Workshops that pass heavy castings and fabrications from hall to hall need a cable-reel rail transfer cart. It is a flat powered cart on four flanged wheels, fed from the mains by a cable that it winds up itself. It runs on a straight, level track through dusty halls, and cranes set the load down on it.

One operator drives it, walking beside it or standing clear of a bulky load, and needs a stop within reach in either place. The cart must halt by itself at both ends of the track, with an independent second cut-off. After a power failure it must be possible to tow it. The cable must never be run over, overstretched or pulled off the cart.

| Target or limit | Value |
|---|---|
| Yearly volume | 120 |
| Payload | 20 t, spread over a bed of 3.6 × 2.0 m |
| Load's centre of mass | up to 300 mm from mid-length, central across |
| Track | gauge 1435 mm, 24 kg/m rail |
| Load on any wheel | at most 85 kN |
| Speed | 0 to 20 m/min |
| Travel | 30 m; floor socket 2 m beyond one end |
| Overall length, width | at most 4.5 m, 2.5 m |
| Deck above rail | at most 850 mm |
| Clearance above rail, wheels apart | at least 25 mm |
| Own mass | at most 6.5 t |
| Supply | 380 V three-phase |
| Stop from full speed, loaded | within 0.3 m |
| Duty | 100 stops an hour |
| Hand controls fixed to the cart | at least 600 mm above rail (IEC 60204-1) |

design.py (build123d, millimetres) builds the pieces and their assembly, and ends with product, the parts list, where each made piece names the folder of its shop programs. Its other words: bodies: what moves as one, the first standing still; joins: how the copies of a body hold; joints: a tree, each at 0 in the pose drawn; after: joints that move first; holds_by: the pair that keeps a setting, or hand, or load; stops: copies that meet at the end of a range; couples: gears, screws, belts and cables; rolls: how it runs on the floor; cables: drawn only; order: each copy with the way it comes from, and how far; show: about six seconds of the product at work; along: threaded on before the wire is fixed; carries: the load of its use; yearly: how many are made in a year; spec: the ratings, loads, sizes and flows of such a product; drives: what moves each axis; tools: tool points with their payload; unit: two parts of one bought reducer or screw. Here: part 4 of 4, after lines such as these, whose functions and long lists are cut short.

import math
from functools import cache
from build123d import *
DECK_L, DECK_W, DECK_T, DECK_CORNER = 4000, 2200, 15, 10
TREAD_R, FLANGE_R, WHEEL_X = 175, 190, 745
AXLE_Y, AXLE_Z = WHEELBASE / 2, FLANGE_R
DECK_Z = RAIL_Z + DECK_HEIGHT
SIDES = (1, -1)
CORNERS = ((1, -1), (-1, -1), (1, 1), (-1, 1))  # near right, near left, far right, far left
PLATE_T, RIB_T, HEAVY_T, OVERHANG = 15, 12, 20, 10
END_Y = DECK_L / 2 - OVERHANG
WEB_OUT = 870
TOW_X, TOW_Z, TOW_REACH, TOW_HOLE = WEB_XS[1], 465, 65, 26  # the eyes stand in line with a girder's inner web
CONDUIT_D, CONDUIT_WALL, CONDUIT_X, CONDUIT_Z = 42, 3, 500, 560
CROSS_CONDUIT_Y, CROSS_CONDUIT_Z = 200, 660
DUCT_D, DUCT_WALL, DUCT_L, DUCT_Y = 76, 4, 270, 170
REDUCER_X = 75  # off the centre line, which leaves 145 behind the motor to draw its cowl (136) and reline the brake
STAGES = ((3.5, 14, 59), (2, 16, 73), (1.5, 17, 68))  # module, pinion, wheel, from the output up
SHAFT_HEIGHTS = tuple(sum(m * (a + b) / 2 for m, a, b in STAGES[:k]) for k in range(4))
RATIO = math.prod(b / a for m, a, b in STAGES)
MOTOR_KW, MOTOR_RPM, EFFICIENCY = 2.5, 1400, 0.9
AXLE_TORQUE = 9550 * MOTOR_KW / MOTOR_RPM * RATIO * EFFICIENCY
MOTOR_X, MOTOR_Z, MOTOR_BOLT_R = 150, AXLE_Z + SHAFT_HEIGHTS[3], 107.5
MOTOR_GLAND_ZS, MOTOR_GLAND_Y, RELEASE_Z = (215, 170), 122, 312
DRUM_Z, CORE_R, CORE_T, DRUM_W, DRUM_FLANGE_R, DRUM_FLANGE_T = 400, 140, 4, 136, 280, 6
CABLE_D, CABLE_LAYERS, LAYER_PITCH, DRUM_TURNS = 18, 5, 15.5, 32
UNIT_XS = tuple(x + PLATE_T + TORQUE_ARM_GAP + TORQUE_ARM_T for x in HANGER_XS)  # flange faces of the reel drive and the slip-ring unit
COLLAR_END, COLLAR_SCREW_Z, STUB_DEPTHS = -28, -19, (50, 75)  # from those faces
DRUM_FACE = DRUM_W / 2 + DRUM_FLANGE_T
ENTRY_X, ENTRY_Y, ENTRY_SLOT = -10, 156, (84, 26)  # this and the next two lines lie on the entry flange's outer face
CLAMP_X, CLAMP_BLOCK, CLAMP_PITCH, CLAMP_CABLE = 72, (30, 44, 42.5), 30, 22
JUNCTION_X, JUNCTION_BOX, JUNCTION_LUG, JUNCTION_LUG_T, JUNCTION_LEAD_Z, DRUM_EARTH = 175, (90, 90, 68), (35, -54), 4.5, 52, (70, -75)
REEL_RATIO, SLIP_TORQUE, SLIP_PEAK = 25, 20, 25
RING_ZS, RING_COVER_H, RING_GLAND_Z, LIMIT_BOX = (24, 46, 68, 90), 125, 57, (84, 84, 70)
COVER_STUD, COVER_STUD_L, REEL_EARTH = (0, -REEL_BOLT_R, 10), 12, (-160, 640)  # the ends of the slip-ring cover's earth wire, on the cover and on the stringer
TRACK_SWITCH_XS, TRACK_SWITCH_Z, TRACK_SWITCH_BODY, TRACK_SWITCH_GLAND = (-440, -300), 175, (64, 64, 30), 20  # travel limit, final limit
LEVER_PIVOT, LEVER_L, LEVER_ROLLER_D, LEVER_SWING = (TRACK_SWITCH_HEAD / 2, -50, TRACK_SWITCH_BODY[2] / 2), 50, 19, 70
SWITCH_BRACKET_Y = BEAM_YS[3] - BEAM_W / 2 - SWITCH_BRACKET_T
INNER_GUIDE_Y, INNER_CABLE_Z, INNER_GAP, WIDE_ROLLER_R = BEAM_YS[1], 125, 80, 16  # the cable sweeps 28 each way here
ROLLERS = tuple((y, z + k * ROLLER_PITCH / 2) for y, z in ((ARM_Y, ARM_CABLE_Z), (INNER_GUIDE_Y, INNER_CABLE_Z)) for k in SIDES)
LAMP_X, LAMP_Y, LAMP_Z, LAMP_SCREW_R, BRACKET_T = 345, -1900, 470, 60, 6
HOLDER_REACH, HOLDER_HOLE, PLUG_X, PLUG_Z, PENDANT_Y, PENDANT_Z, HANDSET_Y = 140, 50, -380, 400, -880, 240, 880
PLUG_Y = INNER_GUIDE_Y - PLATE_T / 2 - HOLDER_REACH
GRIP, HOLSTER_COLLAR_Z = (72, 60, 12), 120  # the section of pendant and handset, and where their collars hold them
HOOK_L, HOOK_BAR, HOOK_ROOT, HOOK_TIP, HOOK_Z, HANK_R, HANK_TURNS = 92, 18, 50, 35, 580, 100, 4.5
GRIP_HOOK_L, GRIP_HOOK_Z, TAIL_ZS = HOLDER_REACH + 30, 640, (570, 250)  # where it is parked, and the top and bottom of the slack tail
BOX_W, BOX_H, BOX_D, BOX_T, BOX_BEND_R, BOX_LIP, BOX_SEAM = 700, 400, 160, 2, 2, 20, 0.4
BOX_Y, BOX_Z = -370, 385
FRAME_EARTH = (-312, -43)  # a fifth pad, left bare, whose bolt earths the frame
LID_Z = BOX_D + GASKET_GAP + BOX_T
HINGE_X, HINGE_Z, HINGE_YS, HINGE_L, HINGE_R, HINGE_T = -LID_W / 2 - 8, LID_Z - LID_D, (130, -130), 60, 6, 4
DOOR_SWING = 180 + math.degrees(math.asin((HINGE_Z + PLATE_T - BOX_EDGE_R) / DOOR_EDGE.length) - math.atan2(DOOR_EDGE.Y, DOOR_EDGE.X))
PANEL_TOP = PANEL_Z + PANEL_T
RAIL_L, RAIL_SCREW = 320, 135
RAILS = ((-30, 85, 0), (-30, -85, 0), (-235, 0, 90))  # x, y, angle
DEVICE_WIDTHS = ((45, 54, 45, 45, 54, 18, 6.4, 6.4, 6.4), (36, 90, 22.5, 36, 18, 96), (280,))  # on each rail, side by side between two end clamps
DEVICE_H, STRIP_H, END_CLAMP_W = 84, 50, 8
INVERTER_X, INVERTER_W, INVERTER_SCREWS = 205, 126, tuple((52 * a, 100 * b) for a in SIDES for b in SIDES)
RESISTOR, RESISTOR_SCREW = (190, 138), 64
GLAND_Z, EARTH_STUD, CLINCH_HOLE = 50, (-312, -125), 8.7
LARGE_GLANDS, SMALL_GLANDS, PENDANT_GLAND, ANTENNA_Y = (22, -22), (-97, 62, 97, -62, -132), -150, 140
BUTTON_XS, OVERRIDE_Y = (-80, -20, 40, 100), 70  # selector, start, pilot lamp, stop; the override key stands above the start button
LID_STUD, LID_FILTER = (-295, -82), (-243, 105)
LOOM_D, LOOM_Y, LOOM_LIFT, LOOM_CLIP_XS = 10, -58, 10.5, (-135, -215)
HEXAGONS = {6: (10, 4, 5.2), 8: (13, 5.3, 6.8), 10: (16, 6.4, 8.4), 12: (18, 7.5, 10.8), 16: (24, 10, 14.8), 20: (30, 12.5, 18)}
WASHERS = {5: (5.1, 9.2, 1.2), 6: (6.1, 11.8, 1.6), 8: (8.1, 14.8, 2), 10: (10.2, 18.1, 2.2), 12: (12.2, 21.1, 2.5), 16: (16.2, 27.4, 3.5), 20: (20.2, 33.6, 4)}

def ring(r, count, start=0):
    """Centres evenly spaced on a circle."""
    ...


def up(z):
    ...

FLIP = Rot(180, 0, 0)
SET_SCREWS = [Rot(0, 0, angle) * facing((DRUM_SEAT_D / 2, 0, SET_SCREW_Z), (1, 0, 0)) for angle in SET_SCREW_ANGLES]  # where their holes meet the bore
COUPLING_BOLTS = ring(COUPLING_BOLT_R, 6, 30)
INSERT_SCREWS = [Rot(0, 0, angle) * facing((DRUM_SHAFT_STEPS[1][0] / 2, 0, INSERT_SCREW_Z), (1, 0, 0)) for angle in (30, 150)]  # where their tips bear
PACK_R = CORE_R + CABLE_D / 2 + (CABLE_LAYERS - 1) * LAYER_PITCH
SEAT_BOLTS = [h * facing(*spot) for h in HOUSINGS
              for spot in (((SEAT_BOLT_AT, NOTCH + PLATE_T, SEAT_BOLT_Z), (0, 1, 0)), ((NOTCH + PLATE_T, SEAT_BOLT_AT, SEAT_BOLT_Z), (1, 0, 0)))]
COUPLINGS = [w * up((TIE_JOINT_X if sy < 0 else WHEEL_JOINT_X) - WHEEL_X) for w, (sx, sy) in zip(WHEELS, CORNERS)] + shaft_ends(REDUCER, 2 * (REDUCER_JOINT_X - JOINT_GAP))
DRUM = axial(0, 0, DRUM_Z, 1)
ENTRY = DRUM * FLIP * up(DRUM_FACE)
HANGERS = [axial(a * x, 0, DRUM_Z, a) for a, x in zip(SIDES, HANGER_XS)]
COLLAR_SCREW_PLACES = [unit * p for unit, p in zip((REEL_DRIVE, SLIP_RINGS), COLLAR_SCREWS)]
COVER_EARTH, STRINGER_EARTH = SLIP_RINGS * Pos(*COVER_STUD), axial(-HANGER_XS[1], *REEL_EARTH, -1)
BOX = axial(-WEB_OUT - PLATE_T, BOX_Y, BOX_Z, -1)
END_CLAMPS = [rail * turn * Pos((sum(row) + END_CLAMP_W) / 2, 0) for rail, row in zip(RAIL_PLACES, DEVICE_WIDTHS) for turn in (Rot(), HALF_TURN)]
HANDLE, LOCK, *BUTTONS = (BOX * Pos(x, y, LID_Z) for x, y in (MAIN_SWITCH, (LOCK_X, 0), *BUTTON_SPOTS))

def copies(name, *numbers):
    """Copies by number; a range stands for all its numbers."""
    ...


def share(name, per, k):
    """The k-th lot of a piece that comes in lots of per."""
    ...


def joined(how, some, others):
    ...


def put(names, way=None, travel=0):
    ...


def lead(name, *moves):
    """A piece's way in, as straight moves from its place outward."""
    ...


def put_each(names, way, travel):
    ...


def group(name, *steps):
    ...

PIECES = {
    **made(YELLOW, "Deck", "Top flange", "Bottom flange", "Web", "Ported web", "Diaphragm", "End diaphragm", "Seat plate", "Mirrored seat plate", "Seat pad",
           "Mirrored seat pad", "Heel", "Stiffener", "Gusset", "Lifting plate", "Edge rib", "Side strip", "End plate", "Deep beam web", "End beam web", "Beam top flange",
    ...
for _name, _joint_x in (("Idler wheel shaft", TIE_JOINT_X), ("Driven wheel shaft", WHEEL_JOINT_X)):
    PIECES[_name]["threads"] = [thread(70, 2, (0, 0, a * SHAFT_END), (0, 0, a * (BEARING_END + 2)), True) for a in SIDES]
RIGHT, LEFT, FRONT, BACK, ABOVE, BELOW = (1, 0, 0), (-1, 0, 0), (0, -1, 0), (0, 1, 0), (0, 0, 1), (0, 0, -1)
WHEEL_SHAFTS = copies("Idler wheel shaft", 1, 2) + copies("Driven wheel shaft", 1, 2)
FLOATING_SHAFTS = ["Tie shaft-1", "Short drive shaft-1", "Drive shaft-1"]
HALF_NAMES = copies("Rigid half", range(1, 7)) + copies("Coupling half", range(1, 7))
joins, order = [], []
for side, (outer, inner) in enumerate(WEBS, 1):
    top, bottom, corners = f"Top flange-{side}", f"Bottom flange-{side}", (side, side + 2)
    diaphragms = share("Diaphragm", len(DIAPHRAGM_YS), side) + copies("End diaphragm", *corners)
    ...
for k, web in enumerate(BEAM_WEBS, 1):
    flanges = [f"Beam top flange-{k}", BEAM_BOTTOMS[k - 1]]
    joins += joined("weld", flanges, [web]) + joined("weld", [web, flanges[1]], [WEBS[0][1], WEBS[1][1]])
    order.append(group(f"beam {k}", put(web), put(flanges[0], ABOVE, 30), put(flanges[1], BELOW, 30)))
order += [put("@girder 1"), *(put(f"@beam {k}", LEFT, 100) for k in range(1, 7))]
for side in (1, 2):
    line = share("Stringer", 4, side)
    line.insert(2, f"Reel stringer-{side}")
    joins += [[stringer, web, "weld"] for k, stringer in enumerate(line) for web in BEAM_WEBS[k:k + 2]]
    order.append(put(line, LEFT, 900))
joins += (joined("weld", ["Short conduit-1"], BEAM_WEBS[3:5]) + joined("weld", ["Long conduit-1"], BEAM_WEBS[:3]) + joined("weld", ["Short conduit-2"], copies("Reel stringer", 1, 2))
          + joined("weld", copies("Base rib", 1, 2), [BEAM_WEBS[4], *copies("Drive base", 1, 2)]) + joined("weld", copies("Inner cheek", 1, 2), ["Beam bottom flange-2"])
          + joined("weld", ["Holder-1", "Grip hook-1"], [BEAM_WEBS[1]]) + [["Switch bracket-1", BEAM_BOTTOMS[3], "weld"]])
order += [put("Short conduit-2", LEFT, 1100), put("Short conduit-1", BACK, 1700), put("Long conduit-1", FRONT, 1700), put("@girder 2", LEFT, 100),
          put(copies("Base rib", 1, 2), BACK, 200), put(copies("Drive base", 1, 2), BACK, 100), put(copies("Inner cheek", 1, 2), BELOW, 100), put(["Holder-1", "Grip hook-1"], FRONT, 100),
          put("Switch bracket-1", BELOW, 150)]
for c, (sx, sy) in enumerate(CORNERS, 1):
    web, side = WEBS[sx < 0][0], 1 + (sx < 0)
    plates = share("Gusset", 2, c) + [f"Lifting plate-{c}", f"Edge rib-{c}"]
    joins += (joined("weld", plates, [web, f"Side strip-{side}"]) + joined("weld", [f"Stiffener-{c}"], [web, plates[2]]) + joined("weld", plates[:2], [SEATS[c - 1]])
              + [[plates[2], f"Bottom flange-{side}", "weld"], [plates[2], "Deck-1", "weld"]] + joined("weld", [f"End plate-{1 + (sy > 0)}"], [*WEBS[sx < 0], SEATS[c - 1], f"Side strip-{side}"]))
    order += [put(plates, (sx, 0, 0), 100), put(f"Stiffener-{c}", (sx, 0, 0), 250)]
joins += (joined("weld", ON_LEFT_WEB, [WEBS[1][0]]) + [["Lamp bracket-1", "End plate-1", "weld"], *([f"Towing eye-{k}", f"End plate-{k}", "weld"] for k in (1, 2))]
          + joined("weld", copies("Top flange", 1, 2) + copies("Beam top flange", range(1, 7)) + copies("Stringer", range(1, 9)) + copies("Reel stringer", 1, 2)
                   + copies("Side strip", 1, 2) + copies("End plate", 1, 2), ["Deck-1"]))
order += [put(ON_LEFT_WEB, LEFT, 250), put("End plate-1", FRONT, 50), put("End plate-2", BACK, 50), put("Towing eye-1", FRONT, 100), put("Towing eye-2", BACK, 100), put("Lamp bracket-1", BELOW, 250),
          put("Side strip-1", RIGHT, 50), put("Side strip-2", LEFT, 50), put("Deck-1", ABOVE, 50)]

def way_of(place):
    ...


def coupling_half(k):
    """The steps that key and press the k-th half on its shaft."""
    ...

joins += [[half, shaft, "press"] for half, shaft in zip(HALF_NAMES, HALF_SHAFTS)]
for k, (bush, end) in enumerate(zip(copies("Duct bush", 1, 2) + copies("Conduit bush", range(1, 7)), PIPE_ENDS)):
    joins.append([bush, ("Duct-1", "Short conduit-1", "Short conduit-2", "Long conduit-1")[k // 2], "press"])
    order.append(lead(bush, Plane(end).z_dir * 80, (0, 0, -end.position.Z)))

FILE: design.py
# Travel drive
REDUCER_PARTS = ([f"Reducer {part}-1" for part in ("case", "output", "third shaft", "second shaft", "input", "input bearing")]
                 + [n for shaft in ("output", "pinion", "shaft") for n in copies(f"Reducer {shaft} bearing", 1, 2)])
MOTOR_TURNING = ["Motor rotor-1", "Brake hub-1", "Brake disc-1", "Motor fan-1"]
MOTOR_PARTS = ["Motor frame-1", "Motor stator-1", "Brake plate-1", "Brake coil-1", "Release lever-1", "Fan cowl-1", *copies("Motor bearing", 1, 2), *MOTOR_TURNING]
order += [group("travel drive", put(REDUCER_PARTS), *coupling_half(5), *coupling_half(6), put(MOTOR_PARTS, LEFT, 80),
                *put_each(copies("Motor washer", range(1, 5)) + copies("Motor bolt", range(1, 5)), LEFT, 32)),
          put("@travel drive", BELOW, 560), put(copies("Foot washer", range(1, 5)), BACK, 30), *(lead(n, (0, 330, 0), (0, 0, -600)) for n in copies("Foot bolt", range(1, 5)))]

# Wheel units
for c, (sx, sy) in enumerate(CORNERS, 1):
    shaft = WHEEL_SHAFTS[c - 1]
    joins += [[f"Wheel-{c}", shaft, "press"], [f"Cover seal-{c}", f"Open cover-{c}", "press"]]
    steps = [put(shaft), put(f"Wheel key-{c}", (0, sx, 0), 40), put(f"Wheel-{c}", (sx, 0, 0), 230), put(f"Spacer-{c}", (sx, 0, 0), 110)]
    for k, way, cover, nipple in ((2 * c - 1, (sx, 0, 0), f"Blind cover-{c}", f"Grease nipple-{c}"), (2 * c, (-sx, 0, 0), f"Open cover-{c}", f"Angled nipple-{c}")):
        joins += [[f"Housing seal-{k}", f"Housing-{k}", "press"], [f"Wheel bearing inner-{k}", shaft, "press"]]
        order.append(group(f"housing {k}", put(f"Housing-{k}"), put(f"Housing seal-{k}", way, 100)))
        steps += [put(f"@housing {k}", way, 350), put([f"Wheel bearing outer-{k}", f"Wheel bearing inner-{k}"], way, 320), put(f"Locknut-{k}", way, 270),
                  put(cover, way, 270), put(share("Cover washer", 3, k), way, 40), put(share("Cover bolt", 3, k) + [nipple], way, 40)]
    order += [group(f"wheel unit {c}", *steps, put(f"Cover seal-{c}", (-sx, 0, 0), 240), *coupling_half(c)), put(f"@wheel unit {c}", BELOW, 330)]
    for n in range(4 * c - 3, 4 * c + 1):
        way = way_of(SEAT_BOLTS[n - 1])
        window = sx if n < 4 * c - 1 else -sx
        for name, lift in ((f"Seat washer-{n}", 10), (f"Seat bolt-{n}", 65)):
            beyond = [(0, 170 * sy, 0)] if window == sx else [(0, 230 * sy, 0), (60 * window, 0, 0), (0, 0, -450)]
            order.append(lead(name, (0, 0, lift), (70 * window, 0, 0), *beyond) if way[2] > 0.5 else lead(name, (0, -lift * sy, 0), (0, 0, -130)))

# Tie shaft and drive shafts
for k, shaft in enumerate(FLOATING_SHAFTS):
    order += [group(shaft, put(shaft), *coupling_half(7 + 2 * k), *coupling_half(8 + 2 * k)), put(f"@{shaft}", BELOW, 300)]
for k, coupling in enumerate(COUPLINGS, 1):
    for piece, travel in (("Coupling bolt", -50), ("Coupling nut", 20)):
        for name, (x, y) in zip(share(piece, 6, k), COUPLING_BOLTS):
            order.append(lead(name, Plane(coupling).z_dir * travel, Plane(coupling).x_dir * math.copysign(100, x), (0, 0, -300)))

# Cable reel
RINGS = ["Ring carrier-1", *copies("Slip ring", range(1, 5))]
REEL_UNITS = (["Reel gearbox-1", "Reel motor-1", "Reel backstop-1", "Reel carrier-1", "Magnet disc-1", "Reel rotor-1"],
              [*RINGS, "Brush gear-1", "Slip ring cover-1", "Limit switch-1", *copies("Brush", range(1, 5))])
DRUM_PLATES, JUNCTION, UNIT_SCREWS = ["Drum flange-1", "Entry flange-1"], ["Junction box-1", "Junction lid-1"], ["Dog screw-1", "Collar screw-1"]
joins += joined("weld", DRUM_PLATES, ["Drum core-1", "Drum hub-1"]) + [["Entry grommet-1", "Entry flange-1", "press"], ["Lead grommet-1", "Drum shaft-1", "press"]]
order.append(group("drum", put("Drum hub-1"), put(DRUM_PLATES[0], RIGHT, 30), put("Drum core-1", LEFT, 200), put(DRUM_PLATES[1], LEFT, 60)))
reel = [put("Drum shaft-1"), put("Drum key-1", BACK, 40), put("@drum", RIGHT, 360), *(put(f"Set screw-{k}", way_of(DRUM * p), 250) for k, p in enumerate(SET_SCREWS, 1)),
        put("Lead grommet-1", BACK, 30), put("Entry grommet-1", LEFT, 20), put(JUNCTION, LEFT, 30), put("Cable clamp-1", LEFT, 60),
        put(copies("Clamp washer", 1, 2) + copies("Drum washer", 1, 2, 3), LEFT, 90), put(copies("Clamp bolt", 1, 2) + copies("Drum bolt", 1, 2, 3), LEFT, 90),
        {"put": ["Wound cable-1"], "in_place": "wound"}]
for k, (out, back) in enumerate(((RIGHT, LEFT), (LEFT, RIGHT)), 1):
    joins.append([f"Torque bush-{k}", f"Torque arm-{k}", "press"])
    order += [group(f"hanger {k}", put(f"Reel hanger-{k}"), put([f"Flange bearing-{k}", f"Bearing insert-{k}"], back, 30),
                    put(share("Bearing washer", 4, k), back, 40), put(share("Bearing bolt", 4, k), back, 60)),
              group(f"reel unit {k}", put(f"Torque arm-{k}"), put([f"Torque bush-{k}", f"Bush sleeve-{k}"], out, 40), put(REEL_UNITS[k - 1], out, 40),
                    put(share("Reel washer", 4, k), out, 40), put(share("Reel bolt", 4, k), out, 40))]
    reel += [put(f"@hanger {k}", out, 180), *(put(name, way_of(HANGERS[k - 1] * FLIP * p), 330) for name, p in zip(share("Bearing set screw", 2, k), INSERT_SCREWS)),
             *[put("Reel key-1", BACK, 30)] * (k == 1), put(f"@reel unit {k}", out, STUB_DEPTHS[k - 1] - COLLAR_END + 2),
             put(UNIT_SCREWS[k - 1], way_of(COLLAR_SCREW_PLACES[k - 1]), 130), put(f"Retaining washer-{k}", out, 20), put(f"Bush washer-{k}", out, 20), put(f"Bush bolt-{k}", out, 70)]
order += [group("reel", *reel, put("Earth nut-3", LEFT, 130)), put("@reel", BELOW, 700), put("Earth washer-1", LEFT, 20), put("Earth bolt-1", LEFT, 30)]
for k, out in enumerate((RIGHT, LEFT), 1):
    order += [lead(name, Vector(out) * 60, (0, 55 * a * out[0], 0), (0, 0, -650)) for piece in ("Hanger washer", "Hanger bolt") for name, a in zip(share(piece, 2, k), SIDES)]

# Track switches
order += [*(put([f"Track switch-{k}", f"Track lever-{k}"], BELOW, 200) for k in (1, 2)),
          put(copies("Track switch washer", range(1, 5)), FRONT, 20), put(copies("Track switch screw", range(1, 5)), FRONT, 50)]

# Cable guides, grip, plug and lamp
joins += (joined("weld", copies("Arm cheek", 1, 2), ["Guide plate-1"])
          + [["Cable grip-1", "Grip hook-1", "rests"], ["Plug-1", "Holder-1", "rests"], ["Pendant-1", "Holder-2", "rests"], ["Handset-1", "Holder-3", "rests"]])
order += [group("guide arm", put("Guide plate-1"), put(copies("Arm cheek", 1, 2), FRONT, 30)), put("@guide arm", FRONT, 50),
          put(copies("Guide washer", 1, 2), FRONT, 70), put(copies("Guide bolt", 1, 2), FRONT, 70)]
ROLLER_COPIES = copies("Roller", 1, 2) + copies("Wide roller", 1, 2)
for roller, sleeve in zip(ROLLER_COPIES, copies("Roller sleeve", 1, 2) + copies("Wide sleeve", 1, 2)):
    order += [group(roller, put(roller), put(sleeve, RIGHT, 90)), put(f"@{roller}", FRONT, 70)]
order += [put(copies("Roller bolt", 1, 2) + copies("Wide roller bolt", 1, 2), RIGHT, 120), put(copies("Roller nut", range(1, 5)), LEFT, 20),
          lead("Cable grip-1", (0, 0, HOOK_TIP + 3), (0, -60, 0), (0, 0, -700)), lead("Plug-1", (0, 0, 65), (-120, 0, 0)),
          put(["Lamp base-1", "Lamp lens-1"], BELOW, 200), put(copies("Lamp washer", 1, 2, 3), BELOW, 200),
          put(copies("Lamp screw", 1, 2, 3), BELOW, 200)]

# Control box
ON_RAILS = (["Main switch-1", "Main breaker-1", "Contactor-1", "Contactor-2", "Reel starter-1", "Phase relay-1", *copies("Interposing relay", 1, 2, 3)],
            ["Brake rectifier-1", "Radio receiver-1", "Safety relay-1", "Control breaker-1", "Secondary breaker-1", "Transformer-1"], ["Terminal strip-1"])
DOOR_FRONT = ["Outlet filter-1", "Switch handle-1", "Selector-1", "Start button-1", "Pilot lamp-1", "Emergency stop-1", "Override key-1"]
DOOR_BACK = ["Handle coupling-1", *copies("Contact block", range(1, 6)), *copies("Loom clip", 1, 2), "Earth nut-2", "Lid gasket-1"]
DOOR_NUTS, DOOR_LOCK = copies("Clinch nut", range(5, 9)), ["Lock housing-1", "Lock nut-1"]
joins += ([[device, f"Top-hat rail-{k}", "snap"] for k, row in enumerate(ON_RAILS, 1) for device in row]
          + joined("glue", ["Lid gasket-1", *copies("Loom clip", 1, 2)], ["Box lid-1"]) + joined("press", [*DOOR_NUTS, "Earth stud-2"], ["Box lid-1"])
          + [[clamp, f"Top-hat rail-{k}", "clamp"] for k in (1, 2, 3) for clamp in share("End clamp", 2, k)]
          + joined("weld", copies("Lip strip", 1, 2), ["Control box-1"]) + [["Filter fan-1", "Control box-1", "snap"], ["Outlet filter-1", "Box lid-1", "snap"]]
          + joined("press", copies("Clinch nut", range(1, 5)) + copies("Standoff", range(1, 5)) + ["Earth stud-1"], ["Control box-1"]))
order += [group("panel", put("Mounting panel-1"), put(copies("Top-hat rail", 1, 2, 3) + ["Inverter-1", "Braking resistor-1"], LEFT, 30),
                put(copies("Rail screw", range(1, 7)) + copies("Inverter screw", range(1, 5)) + copies("Resistor screw", 1, 2), LEFT, 150),
                *put_each([d for row in ON_RAILS for d in row], LEFT, 150),
                *(lead(f"End clamp-{k + 1}", Plane(p).x_dir * ((RAIL_L - sum(DEVICE_WIDTHS[k // 2])) / 2 + 1), (-150, 0, 0)) for k, p in enumerate(END_CLAMPS))),
          group("lid", put("Box lid-1"), put("Earth stud-2", LEFT, 30), put(DOOR_NUTS, RIGHT, 30), put(DOOR_FRONT, LEFT, 30), put(DOOR_BACK, RIGHT, 30),
                put(["Lock housing-1", "Lock insert-1"], LEFT, 30), put("Lock nut-1", RIGHT, 30), put("Lock cam-1", RIGHT, 30),
                *(put([f"Box hinge-{k}", f"Door hinge-{k}"], BACK, 60) for k in (1, 2)), put(copies("Lid screw", range(5, 9)), LEFT, 40)),
          group("box", put("Control box-1"), put(copies("Lip strip", 1, 2), LEFT, 10), *(lead(name, (0, -30, 0), (-60, 0, 0)) for name in copies("Clinch nut", range(1, 5))),
                put(copies("Standoff", range(1, 5)) + ["Earth stud-1"], RIGHT, 30),
                put("Earth nut-1", LEFT, 30), put(copies("Large gland", 1, 2) + copies("Small gland", range(1, 6)), BACK, 20), put(["Small gland-6", "Antenna-1", "Filter fan-1"], FRONT, 60),
                put(copies("Large gland nut", 1, 2) + copies("Small gland nut", range(1, 6)), FRONT, 20), put(copies("Small gland nut", 6, 7), BACK, 20),
                put("@panel", LEFT, 170), put(copies("Panel screw", range(1, 5)), LEFT, 170)),
          put("@box", LEFT, 250), put(copies("Box washer", range(1, 6)), LEFT, 200), put(copies("Box bolt", range(1, 6)), LEFT, 200),
          put("@lid", LEFT, 120), put(copies("Lid screw", range(1, 5)), BACK, 40),  # the door is hung unlocked, swung open to be wired, and locked last
          *(lead(name, (0, 0, HOLSTER_COLLAR_Z + 10), (-200, 0, 0)) for name in ("Pendant-1", "Handset-1"))]


def axle(corners, halves, couplings):
    """What turns with the wheels at these corners. The little that the flexing halves give is left out"""
    return ([n for c in corners for n in (WHEEL_SHAFTS[c - 1], f"Wheel-{c}", f"Wheel key-{c}", f"Spacer-{c}", *share("Wheel bearing inner", 2, c), *share("Locknut", 2, c))]
            + [HALF_NAMES[k - 1] for k in halves] + copies("Coupling key", *halves) + [n for k in couplings for n in share("Coupling bolt", 6, k) + share("Coupling nut", 6, k)])


def hinge(name, y, z, x=0):
    return {"name": name, "type": "hinge", "on": "frame", "moves": name, "at": [x, y, z], "axis": [1, 0, 0]}


def cable(d, *corners, body="frame", finish="black rubber", bend=3.4):
    """A cable along straight runs, with bends of so many diameters' radius at the corners."""
    points = [Vector(c) for c in corners]
    ways = [(b - a).normalized() for a, b in zip(points, points[1:])]
    through = [(points[0], ways[0])]
    for corner, before, after in zip(points[1:], ways, ways[1:]):
        cut = bend * d * math.tan(math.radians(before.get_angle(after)) / 2)
        through += [(corner - before * cut, before), (corner + after * cut, after)]
    through.append((points[-1], ways[-1]))
    return {"d": d, "finish": finish, "through": [[body, [round(v, 2) for v in p], [round(v, 4) for v in w]] for p, w in through]}


def in_box(*points):
    return [tuple((BOX * Pos(*p)).position) for p in points]


def on_entry_flange(*points):
    return [tuple((ENTRY * Pos(*p)).position) for p in points]


def to_duct(gland, dy, dz):
    """From the terminal strip through a gland and the girder's duct, at (dy, dz) in its bore. The thin cables take the inside of the bend."""
    x = -WEB_OUT - PLATE_T - GLAND_Z
    lane = x if gland in LARGE_GLANDS else x + 27
    return [*in_box((STRIP_OUT, gland, GLAND_Z)), (x, 30, BOX_Z + gland), (lane, 100, BOX_Z + dz), (lane, DUCT_Y + dy, BOX_Z + dz)]


def wire(d, finish, *points, body="frame"):
    """All the cores between two devices in the box, as one bundle"""
    return cable(d, *in_box(*points), finish=finish, body=body)


def terminal(device, side, dx=0):
    """A point on the upper (1) or lower (-1) face of a device on the two level rails."""
    k = int(device in ON_RAILS[1])
    row, n = DEVICE_WIDTHS[k], ON_RAILS[k].index(device)
    return RAILS[k][0] + sum(row[:n]) + (row[n] - sum(row)) / 2 + dx, RAILS[k][1] + side * DEVICE_H / 2


def link(d, finish, start, end, lane, z):
    """From one terminal along a level lane to another, or to the face of the terminal strip or the inverter at x = end."""
    tail = [(end[0], lane, z), (*end, z)] if isinstance(end, tuple) else [(end, lane, z)]
    return wire(d, finish, (*start, z), (start[0], lane, z), *tail)


def across_hinge(d, finish, on_door, on_box):
    """A lead from the door to the box; between its two parts it hangs in a free loop."""
    run = wire(d, finish, *on_door, *on_box)
    for point in run["through"][:2 * len(on_door) - 3]:
        point[0] = "door"
    return run


def pendant_lead(d):
    """4 m from the box to the pendant, most of it in a hank on the hook."""
    first, pitch, z, x = -WEB_OUT - 12, d + 1, HOOK_Z + d / 2 + 0.5 - HANK_R, -WEB_OUT - HOLDER_REACH
    hank = [["frame", [first - pitch * k / 4, round(PENDANT_Y + HANK_R * c, 2), round(z + HANK_R * s, 2)], [0, round(-s), round(c)]]
            for k, (c, s) in enumerate((ring(1, 4) * math.ceil(HANK_TURNS))[:round(4 * HANK_TURNS) + 1])]
    start, end = hank[0][1], hank[-1][1]
    before = cable(d, *in_box((STRIP_IN - 18, -STRIP_END, GLAND_Z + 6), (STRIP_IN - 18, -STRIP_END - 32, GLAND_Z + 6), (260, -STRIP_END - 32, GLAND_Z),
                              (310, PENDANT_GLAND, GLAND_Z), (BOX_Y - start[1], PENDANT_GLAND, GLAND_Z)), (*start[:2], z - 120), start)
    after = cable(d, end, (*end[:2], z - 120), (x, end[1], 130), (x, PENDANT_Y, 130), (x, PENDANT_Y, PENDANT_Z - 50))
    return {**before, "through": before["through"][:-1] + hank + after["through"][1:]}

# Rails. 380 V three-phase, 16 A: plug, reeling cable 4 x 4 mm2, junction box, slip rings, feed, main switch, main breaker, line contactor (Contactor-1).
#   Travel motor, 5.6 A, 13 A at its peak: inverter, motor cable 4 x 2.5 mm2. The braking resistor takes 0.9 kJ a loaded stop, 30 W at 120 stops an hour.
#   Reel motor, 0.8 A: reel starter, cable 4 x 1 mm2.
#   Transformer and filter fan, 0.3 A, by the control breaker, and the phase relay: ahead of the line contactor.
# 170 V DC, 0.3 A: brake coil, from the brake rectifier, which Contactor-2 switches; cable 3 x 1.5 mm2.
# 36 V AC, 2.8 A: transformer and secondary breaker. Every 36 V device has its feed and its 0 V return on the terminal strip, where these links are made:
#   Stops: the emergency stop, the pendant's stop and the receiver's stop relays lie in series in both channels of the safety relay. None is ever bridged:
#     each works in either mode, so the handset must be switched on for the pendant to drive.
#   Stop chain, in series in the safety relay's supply: final limit (Track switch-2), the drum's last-turn cam, phase relay, the reel starter's auxiliary contact.
#     The override key, while it is held, bridges the first two, so that the cart can be backed off them.
#   Start loop, which the safety relay monitors: the NC mirror contacts of both contactors, then the start button, or the receiver's start relay in series with
#     the selector's second pole, which is closed at "radio" only. A stuck contactor or start button bars the start, and nothing restarts by itself.
#   The safety relay's outputs: 1, Contactor-1's coil and the pilot lamp; 2, Contactor-2's coil, through the inverter's brake relay; 3, the inverter's enable.
#     So any stop halts the cart and sets the brake, even if Contactor-1 sticks.
#   Commands: the selector's first pole feeds the pendant's buttons or the receiver's relays, which work the coils of the interposing relays (outward, inward, speed).
#   Travel limit (Track switch-1; 7 x 0.5 mm2 for both switches): a ramp at each end of the track swings its lever, which opens that way's command. The cart stops
#     in 0.2 m, and the final limit's ramp lies 0.5 m further on. The feed point lies beyond the inner end, so the cart never passes it.
#   Limit switch on the drum (4 x 0.75 mm2), which guards the cable: one cam opens the outward command with 3 turns (2.8 m) left, the last-turn cam opens with 2 left.
#   The inverter's run relay feeds the lamp (2 x 1 mm2); it and the brake relay are dry contacts for 250 V.
#     The pendant's horn button lies in parallel with the run relay, on two cores of its own in the pendant's lead (10 x 0.5 mm2).
#   0 V is bridged to earth, so that a core which chafes through to the frame trips the secondary breaker, and can neither bridge a limit nor give a command.
# 24 V DC, 40 mA, the inverter's own: its inputs see only this, through the dry contacts of the three interposing relays and of the safety relay's third output.
# Earth: the fourth ring and the feed bring it to the terminal strip; door, box, frame, drum and slip-ring cover each have a wire, on bare metal.
POWER, CONTROL, SIGNAL, EARTH = "black plastic", "red plastic", "blue plastic", "green plastic"
STRIP_IN, STRIP_OUT, STRIP_END, INVERTER_SIDE = RAILS[2][0] + STRIP_H / 2, RAILS[2][0] - STRIP_H / 2, DEVICE_WIDTHS[2][0] / 2, INVERTER_X - INVERTER_W / 2
LOOM_Z = LID_Z - BOX_T - LOOM_LIFT
TRACK_GLAND_Y = SWITCH_BRACKET_Y - TRACK_SWITCH_BODY[2] / 2
TRACK_GLANDS = [(x - a * (TRACK_SWITCH_BODY[0] / 2 + TRACK_SWITCH_GLAND), TRACK_GLAND_Y, TRACK_SWITCH_Z) for x in TRACK_SWITCH_XS for a in SIDES]
FIRST_TURN, RING_FEED_X, LIMIT_X = -DRUM_FLANGE_T - CABLE_D / 2 - 1, -UNIT_XS[1] - RING_GLAND_Z, -UNIT_XS[1] - RING_COVER_H - LIMIT_BOX[2] / 2
TRAVEL_GLANDS = [(REDUCER_X - MOTOR_X - z, MOTOR_Z + MOTOR_GLAND_Y) for z in MOTOR_GLAND_ZS]
SWITCH, BREAKER, LINE, BRAKE, STARTER, PHASES, *RELAYS = ON_RAILS[0]
RECTIFIER, RECEIVER, SAFETY, PRIMARY, SECONDARY, TRANSFORMER = ON_RAILS[1]
CABLES = [
    # As delivered: the reeling cable leaves the drum, passes the inner rollers and hangs by its grip; a slack tail of 0.8 m goes on to the parked plug.
    # On site it is laid in between the arm's rollers, and the grip is shackled to the floor beside the socket, so that the plug never feels the reel's pull.
    cable(CABLE_D, (0, -15, DRUM_Z - PACK_R), (0, INNER_GUIDE_Y + 90, INNER_CABLE_Z), (0, PLUG_Y, INNER_CABLE_Z), (0, PLUG_Y, TAIL_ZS[0]),
          *((PLUG_X / 2, PLUG_Y, z) for z in TAIL_ZS), (PLUG_X, PLUG_Y, TAIL_ZS[1]), (PLUG_X, PLUG_Y, PLUG_Z - 55), bend=5),
    # Its inner end goes sheathed through the flange's grommet and the clamp into the junction box; a sheathed lead goes on through the shaft to the slip rings.
    cable(CABLE_D, *on_entry_flange((ENTRY_X - 55, ENTRY_Y - 14, FIRST_TURN), (ENTRY_X - 22, ENTRY_Y, FIRST_TURN), (ENTRY_X + 43, ENTRY_Y, CLAMP_CABLE),
                                    (JUNCTION_X, ENTRY_Y, CLAMP_CABLE), (JUNCTION_X, 15, CLAMP_CABLE)), body="drum", bend=4),
    cable(11, *on_entry_flange((JUNCTION_X - 22, 0, JUNCTION_LEAD_Z), (0, 0, JUNCTION_LEAD_Z), (0, 0, UNIT_XS[1] + 95 - DRUM_FACE)), body="drum", bend=3.1),
    cable(4, *on_entry_flange((JUNCTION_X - 22, -28, CLAMP_CABLE), (DRUM_EARTH[0], -28, CLAMP_CABLE), (*DRUM_EARTH, CLAMP_CABLE), (*DRUM_EARTH, WASHERS[6][2] + HEXAGONS[6][1])),
          body="drum", finish=EARTH),  # the drum's earth
    cable(4, *((p * up(z)).position for p, z in ((COVER_EARTH, COVER_STUD_L), (COVER_EARTH, 30), (STRINGER_EARTH, 85), (STRINGER_EARTH, WASHERS[6][2] + HEXAGONS[6][1]))),
          finish=EARTH),  # the slip-ring cover's earth, to the frame; the cover's four bolts bond its torque arm
    cable(15, *to_duct(LARGE_GLANDS[0], 8, 14), (-585, DUCT_Y + 8, BOX_Z + 14), (-500, DUCT_Y + 45, DRUM_Z), (RING_FEED_X, DUCT_Y + 45, DRUM_Z), (RING_FEED_X, 71, DRUM_Z)),  # feed
    cable(14, *to_duct(LARGE_GLANDS[1], 8, -14), (-CONDUIT_X, DUCT_Y + 8, BOX_Z - 14), (-CONDUIT_X, DUCT_Y + 8, CONDUIT_Z - 7), (-CONDUIT_X, 1170, CONDUIT_Z - 7),
          *((TRAVEL_GLANDS[0][0], y, TRAVEL_GLANDS[0][1]) for y in (1190, AXLE_Y - 75))),  # travel motor
    cable(9, *to_duct(SMALL_GLANDS[0], -15, -18), (-CONDUIT_X, DUCT_Y - 15, BOX_Z - 18), (-CONDUIT_X, DUCT_Y - 15, CONDUIT_Z + 8), (-CONDUIT_X, 1140, CONDUIT_Z + 8),
          *((TRAVEL_GLANDS[1][0], y, TRAVEL_GLANDS[1][1]) for y in (1165, AXLE_Y - 75))),  # brake
    cable(9, *to_duct(SMALL_GLANDS[1], -22, 7), (-560, DUCT_Y - 22, BOX_Z + 7), (-560, CROSS_CONDUIT_Y - 7, CROSS_CONDUIT_Z), (460, CROSS_CONDUIT_Y - 7, CROSS_CONDUIT_Z),
          (UNIT_XS[0] + 235, 150, DRUM_Z + 82), (UNIT_XS[0] + 235, 56, DRUM_Z + 82)),  # reel motor
    cable(8, *to_duct(SMALL_GLANDS[2], -12, 21), (-578, DUCT_Y - 12, BOX_Z + 21), (-578, CROSS_CONDUIT_Y + 7, CROSS_CONDUIT_Z), (CONDUIT_X, CROSS_CONDUIT_Y + 7, CROSS_CONDUIT_Z),
          (CONDUIT_X, -200, CONDUIT_Z), (CONDUIT_X, LAMP_Y, CONDUIT_Z), (LAMP_X, LAMP_Y, CONDUIT_Z), (LAMP_X, LAMP_Y, LAMP_Z)),  # lamp
    cable(8, *to_duct(SMALL_GLANDS[3], -5, -2), (LIMIT_X, DUCT_Y - 5, BOX_Z - 2), (LIMIT_X, 95, DRUM_Z), (LIMIT_X, LIMIT_BOX[0] / 2 + 18, DRUM_Z)),  # limit switch
    cable(8, *to_duct(SMALL_GLANDS[4], -2, -27.5), (-545, DUCT_Y - 2, BOX_Z - 27.5), (-545, TRACK_GLAND_Y, TRACK_SWITCH_Z), TRACK_GLANDS[0]),  # travel limit
    cable(7, *TRACK_GLANDS[1:3]),  # and on to the final limit
    pendant_lead(9),
    # 380 V in the box
    link(7, POWER, terminal(SWITCH, -1, -7), STRIP_IN, 15, 30),  # feed
    link(7, POWER, terminal(SWITCH, 1, -9), terminal(BREAKER, 1), 155, 55),
    link(7, POWER, terminal(BREAKER, -1, -12), terminal(LINE, -1, -10), 17, 57),
    wire(7, POWER, (*terminal(LINE, 1, -10), 75), (terminal(LINE, 1, -10)[0], 160, 75), (INVERTER_SIDE - 26, 160, 75), (INVERTER_SIDE - 26, 60, 75), (INVERTER_SIDE, 60, 75)),
    wire(7, POWER, (INVERTER_SIDE, -14, 22), (STRIP_IN, -14, 22)),  # inverter to the motor's terminals
    wire(5, POWER, (RESISTOR[0], 90, 100), (*RESISTOR, 100), (*RESISTOR, PANEL_TOP + 20)),  # inverter to braking resistor
    link(4, POWER, terminal(LINE, 1, 8), terminal(BRAKE, 1, -8), 143, 60),
    link(4, POWER, terminal(BRAKE, 1, 8), terminal(STARTER, 1, -8), 143, 60),
    link(4, POWER, terminal(STARTER, -1, -15), STRIP_IN, 28, 22),  # to the reel motor's terminals
    link(4, POWER, terminal(BRAKE, -1, -8), terminal(RECTIFIER, 1, 8), 0, 42),
    link(4, POWER, terminal(RECTIFIER, 1, -8), STRIP_IN, -28, 42),  # to the brake's terminals
    link(4, POWER, terminal(BREAKER, -1, 2), terminal(PHASES, -1), 28, 34),
    link(4, POWER, terminal(BREAKER, -1, 15), terminal(PRIMARY, 1), -8, 66),
    link(4, POWER, terminal(PRIMARY, -1, -9), terminal(TRANSFORMER, -1, -25), -143, 30),
    wire(4, POWER, (*terminal(PRIMARY, -1, 9), 62), (terminal(PRIMARY, -1, 9)[0], -150, 62), (285, -150, 62), (285, -38, 62), (285, -38, 118), (307, -38, 118)),  # fan
    # 36 V in the box
    link(3, CONTROL, terminal(TRANSFORMER, 1, -33), terminal(SECONDARY, 1), -30, 30),
    link(3, CONTROL, terminal(SECONDARY, -1), (STRIP_IN - 3, -STRIP_END), -155, 48),  # 36 V to the strip
    wire(3, CONTROL, (*terminal(TRANSFORMER, -1, 25), 26), *((x, -162, 26) for x in (terminal(TRANSFORMER, -1, 25)[0], STRIP_IN + 60)),
         *((STRIP_IN - 8, y, 56) for y in (-162, -STRIP_END))),  # 0 V to the strip
    link(6, CONTROL, terminal(RECEIVER, 1, -25), STRIP_IN, -20, 55),  # the receiver's supply and return, and its stop, start and command relays
    link(4, CONTROL, terminal(LINE, -1, 4), STRIP_IN, 7, 48),  # the line contactor's coil and return
    link(4, CONTROL, terminal(LINE, -1, 16), STRIP_IN, 22, 42),  # its mirror contact, in the start loop
    link(3, CONTROL, terminal(PHASES, -1), terminal(STARTER, -1, 12), 30, 62),  # stop chain: phase relay to the reel starter's auxiliary contact
    link(3, CONTROL, terminal(PHASES, -1, 6), STRIP_IN, -5, 56),  # stop chain: into the phase relay
    link(3, CONTROL, terminal(STARTER, -1), STRIP_IN, 1, 52),  # stop chain: out of the reel starter
    link(4, CONTROL, terminal(BRAKE, -1, 10), INVERTER_SIDE, 20, 78),  # the brake contactor's coil, by the inverter's brake relay
    link(3, CONTROL, terminal(BRAKE, -1), STRIP_IN, -9, 38),  # and its return
    link(3, CONTROL, terminal(BRAKE, -1, 17), STRIP_IN, -14, 48),  # its mirror contact, in the start loop
    link(6, CONTROL, terminal(SAFETY, 1, -5), STRIP_IN, -20, 36),  # the safety relay's supply and return, both channels, start loop and outputs 1 and 2
    *(link(3, CONTROL, terminal(relay, 1), (STRIP_IN - 3 - 4 * k, STRIP_END), 155 + 4 * k, 48) for k, relay in enumerate(RELAYS)),  # each relay's coil and return
    wire(4, CONTROL, (INVERTER_SIDE, 4, 22), (STRIP_IN, 4, 22)),  # the inverter's run and brake relays
    wire(3, POWER, (*terminal(RECEIVER, -1, -35), 70), (terminal(RECEIVER, -1, -35)[0], -178, 70), (298, -178, 70), (298, ANTENNA_Y, GLAND_Z), (342, ANTENNA_Y, GLAND_Z)),  # antenna
    # The inverter's own 24 V DC, out to each dry contact and back to its input
    *(link(3, SIGNAL, terminal(relay, -1), INVERTER_SIDE, 22 + 4 * k, 44) for k, relay in enumerate(RELAYS)),  # outward, inward, speed
    link(3, SIGNAL, terminal(SAFETY, 1, 5), INVERTER_SIDE, -25, 78),  # enable
    # The door carries only 36 V: one loom, in a loop that lets it swing, goes to the selector and on to start, override key, pilot lamp and stop
    across_hinge(LOOM_D, CONTROL, [(BUTTON_XS[0], -20, LOOM_Z), (BUTTON_XS[0], LOOM_Y, LOOM_Z), (-262, LOOM_Y, LOOM_Z), (-262, -165, LOOM_Z)],
                 [(-285, -165, 85), (-285, 0, 85), (STRIP_OUT + 8, 0, 61)]),
    *(wire(d, CONTROL, (a + 15, 0, LOOM_Z), (b - 15, 0, LOOM_Z), body="door") for d, a, b in zip((7, 6, 4), BUTTON_XS, BUTTON_XS[1:])),
    wire(4, CONTROL, (BUTTON_XS[1], 20, LOOM_Z), (BUTTON_XS[1], OVERRIDE_Y - 20, LOOM_Z), body="door"),
    # Earths of door, box and frame
    across_hinge(4, EARTH, [(*LID_STUD, LID_Z - 16), (*LID_STUD, 130), (LID_STUD[0], -150, 130)], [(-305, -150, 70), (-305, -80, 70), (STRIP_OUT, -80, 55)]),
    wire(4, EARTH, (STRIP_OUT, EARTH_STUD[1], 36), (*EARTH_STUD, 36), (*EARTH_STUD, 16)),
    wire(4, EARTH, (STRIP_OUT, FRAME_EARTH[1], 36), (*FRAME_EARTH, 36), (*FRAME_EARTH, BOX_T + WASHERS[10][2] + HEXAGONS[10][1])),
]

TRAVEL = 900
WHEEL_TURN, DRUM_TURN = math.degrees(TRAVEL / FLANGE_R), math.degrees(TRAVEL / PACK_R)
ROLLER_NAMES = ("upper arm roller", "lower arm roller", "upper inner roller", "lower inner roller")
LEVER_NAMES = ("travel limit lever", "final limit lever")


def travelled(way):
    return {"drive axle": -way * WHEEL_TURN, "drum": -way * DRUM_TURN,
            **{name: -way * a * math.degrees(TRAVEL / (WIDE_ROLLER_R + CABLE_D / 2)) for name, a in zip(ROLLER_NAMES[2:], SIDES)}}


product = {
    "name": "Cable-reel rail transfer cart",
    "yearly": 120,
    "pieces": PIECES,
    "bodies": {
        "frame": ["Deck-1"],
        "drive axle": axle((3, 4), (3, 4, 5, 6, 9, 10, 11, 12), (3, 4, 5, 6)) + ["Reducer output-1", *FLOATING_SHAFTS[1:]],
        "idler axle": axle((1, 2), (1, 2, 7, 8), (1, 2)) + ["Tie shaft-1"],
        "third shaft": ["Reducer third shaft-1"],
        "second shaft": ["Reducer second shaft-1"],
        "motor rotor": ["Reducer input-1", *MOTOR_TURNING],
        "drum": ["Drum shaft-1", "Drum core-1", "Drum hub-1", "Drum key-1", "Wound cable-1", "Reel key-1", "Reel carrier-1", "Cable clamp-1", "Entry grommet-1", "Lead grommet-1",
                 *DRUM_PLATES, *JUNCTION, *RINGS, *UNIT_SCREWS, *copies("Bearing set screw", range(1, 5)), *copies("Drum washer", 1, 2, 3), *copies("Drum bolt", 1, 2, 3),
                 *(n for piece in ("Set screw", "Bearing insert", "Clamp washer", "Clamp bolt") for n in copies(piece, 1, 2))],
        "magnet disc": ["Magnet disc-1"],
        "reel rotor": ["Reel rotor-1"],  # it only turns to wind, and drags the magnet disc across the air gap; the backstop bars the other way
        **{name: [roller] for name, roller in zip(ROLLER_NAMES, ROLLER_COPIES)},
        **{name: [f"Track lever-{k}"] for k, name in enumerate(LEVER_NAMES, 1)},
        "door": ["Box lid-1", "Earth stud-2", *DOOR_FRONT, *DOOR_BACK, *DOOR_NUTS, *DOOR_LOCK, *copies("Door hinge", 1, 2), *copies("Lid screw", range(5, 9))],
        "door lock": ["Lock insert-1", "Lock cam-1"],
    },
    "joins": joins,
    "joints": [hinge("drive axle", AXLE_Y, AXLE_Z), hinge("idler axle", -AXLE_Y, AXLE_Z),
               *(hinge(name, AXLE_Y, AXLE_Z + h) for name, h in zip(("third shaft", "second shaft", "motor rotor"), SHAFT_HEIGHTS[1:])),
               {**hinge("drum", 0, DRUM_Z), "range": [-360 * DRUM_TURNS, 0]}, hinge("magnet disc", 0, DRUM_Z, UNIT_XS[0] + 96), hinge("reel rotor", 0, DRUM_Z, UNIT_XS[0] + 230),
               *(hinge(name, y, z) for name, (y, z) in zip(ROLLER_NAMES, ROLLERS)),
               *({**hinge(name, TRACK_GLAND_Y, TRACK_SWITCH_Z + LEVER_PIVOT[1], x), "range": [-LEVER_SWING, LEVER_SWING], "holds_by": "load"}
                 for name, x in zip(LEVER_NAMES, TRACK_SWITCH_XS)),
               {"name": "door", "type": "hinge", "on": "frame", "moves": "door", "at": list(in_box((HINGE_X, 0, HINGE_Z))[0]), "axis": [0, 0, -1], "range": [0, DOOR_SWING],
                "after": {"door lock": 90}},
               {"name": "door lock", "type": "hinge", "on": "door", "moves": "door lock", "at": list(LOCK.position), "axis": [1, 0, 0], "range": [0, 90],
                "holds_by": ["Lock cam-1", "Lip strip-1"]}],
    "stops": [{"joint": "door", "at": DOOR_SWING, "between": ["Box lid-1", "Ported web-1"]}],
    "couples": [
        {"follows": "third shaft", "drive": "drive axle", "ratio": -STAGES[0][2] / STAGES[0][1], "between": ["Reducer third shaft-1", "Reducer output-1"], "unit": True},
        {"follows": "second shaft", "drive": "third shaft", "ratio": -STAGES[1][2] / STAGES[1][1], "between": ["Reducer second shaft-1", "Reducer third shaft-1"], "unit": True},
        {"follows": "motor rotor", "drive": "second shaft", "ratio": -STAGES[2][2] / STAGES[2][1], "between": ["Reducer input-1", "Reducer second shaft-1"], "unit": True},
        {"follows": "magnet disc", "drive": "drum", "ratio": REEL_RATIO, "between": ["Magnet disc-1", "Reel carrier-1"], "unit": True},
    ],
    "drives": [  # the drum's torque is that at which its coupling slips; unpowered, the backstop locks the rotor, and the magnets hold the drum up to that torque
        {"joint": "drive axle", "by": ["Motor stator-1", "Motor rotor-1"], "rated": round(AXLE_TORQUE), "peak": round(2.2 * AXLE_TORQUE), "speed": round(6 * MOTOR_RPM / RATIO), "brake": True},
        {"joint": "drum", "by": ["Reel motor-1", "Magnet disc-1"], "rated": SLIP_TORQUE, "peak": SLIP_PEAK, "speed": 130, "brake": True},
    ],
    "rolls": {"along": [0, 1, 0], "driven_by": "drive axle", "wheels": [["idler axle" if sy < 0 else "drive axle", f"Wheel-{c}"] for c, (sx, sy) in enumerate(CORNERS, 1)]},
    "tools": [{"on": "Deck-1", "at": [0, 0, DECK_Z], "payload_kg": 20000}],
    "carries": [{"on": ["Deck-1"], "newtons": 196200}],  # spread over the deck
    "cables": CABLES,
    "order": order,
    "show": [{"light": True, "seconds": 0.5}, {"move": travelled(1), "seconds": 3}, {"move": travelled(0), "seconds": 3}],
    "spec": {"size": [2 * (END_Y + TOW_REACH), DECK_W, DECK_Z], "grams": 5600000, "volts": 380, "watts": 2900},
}
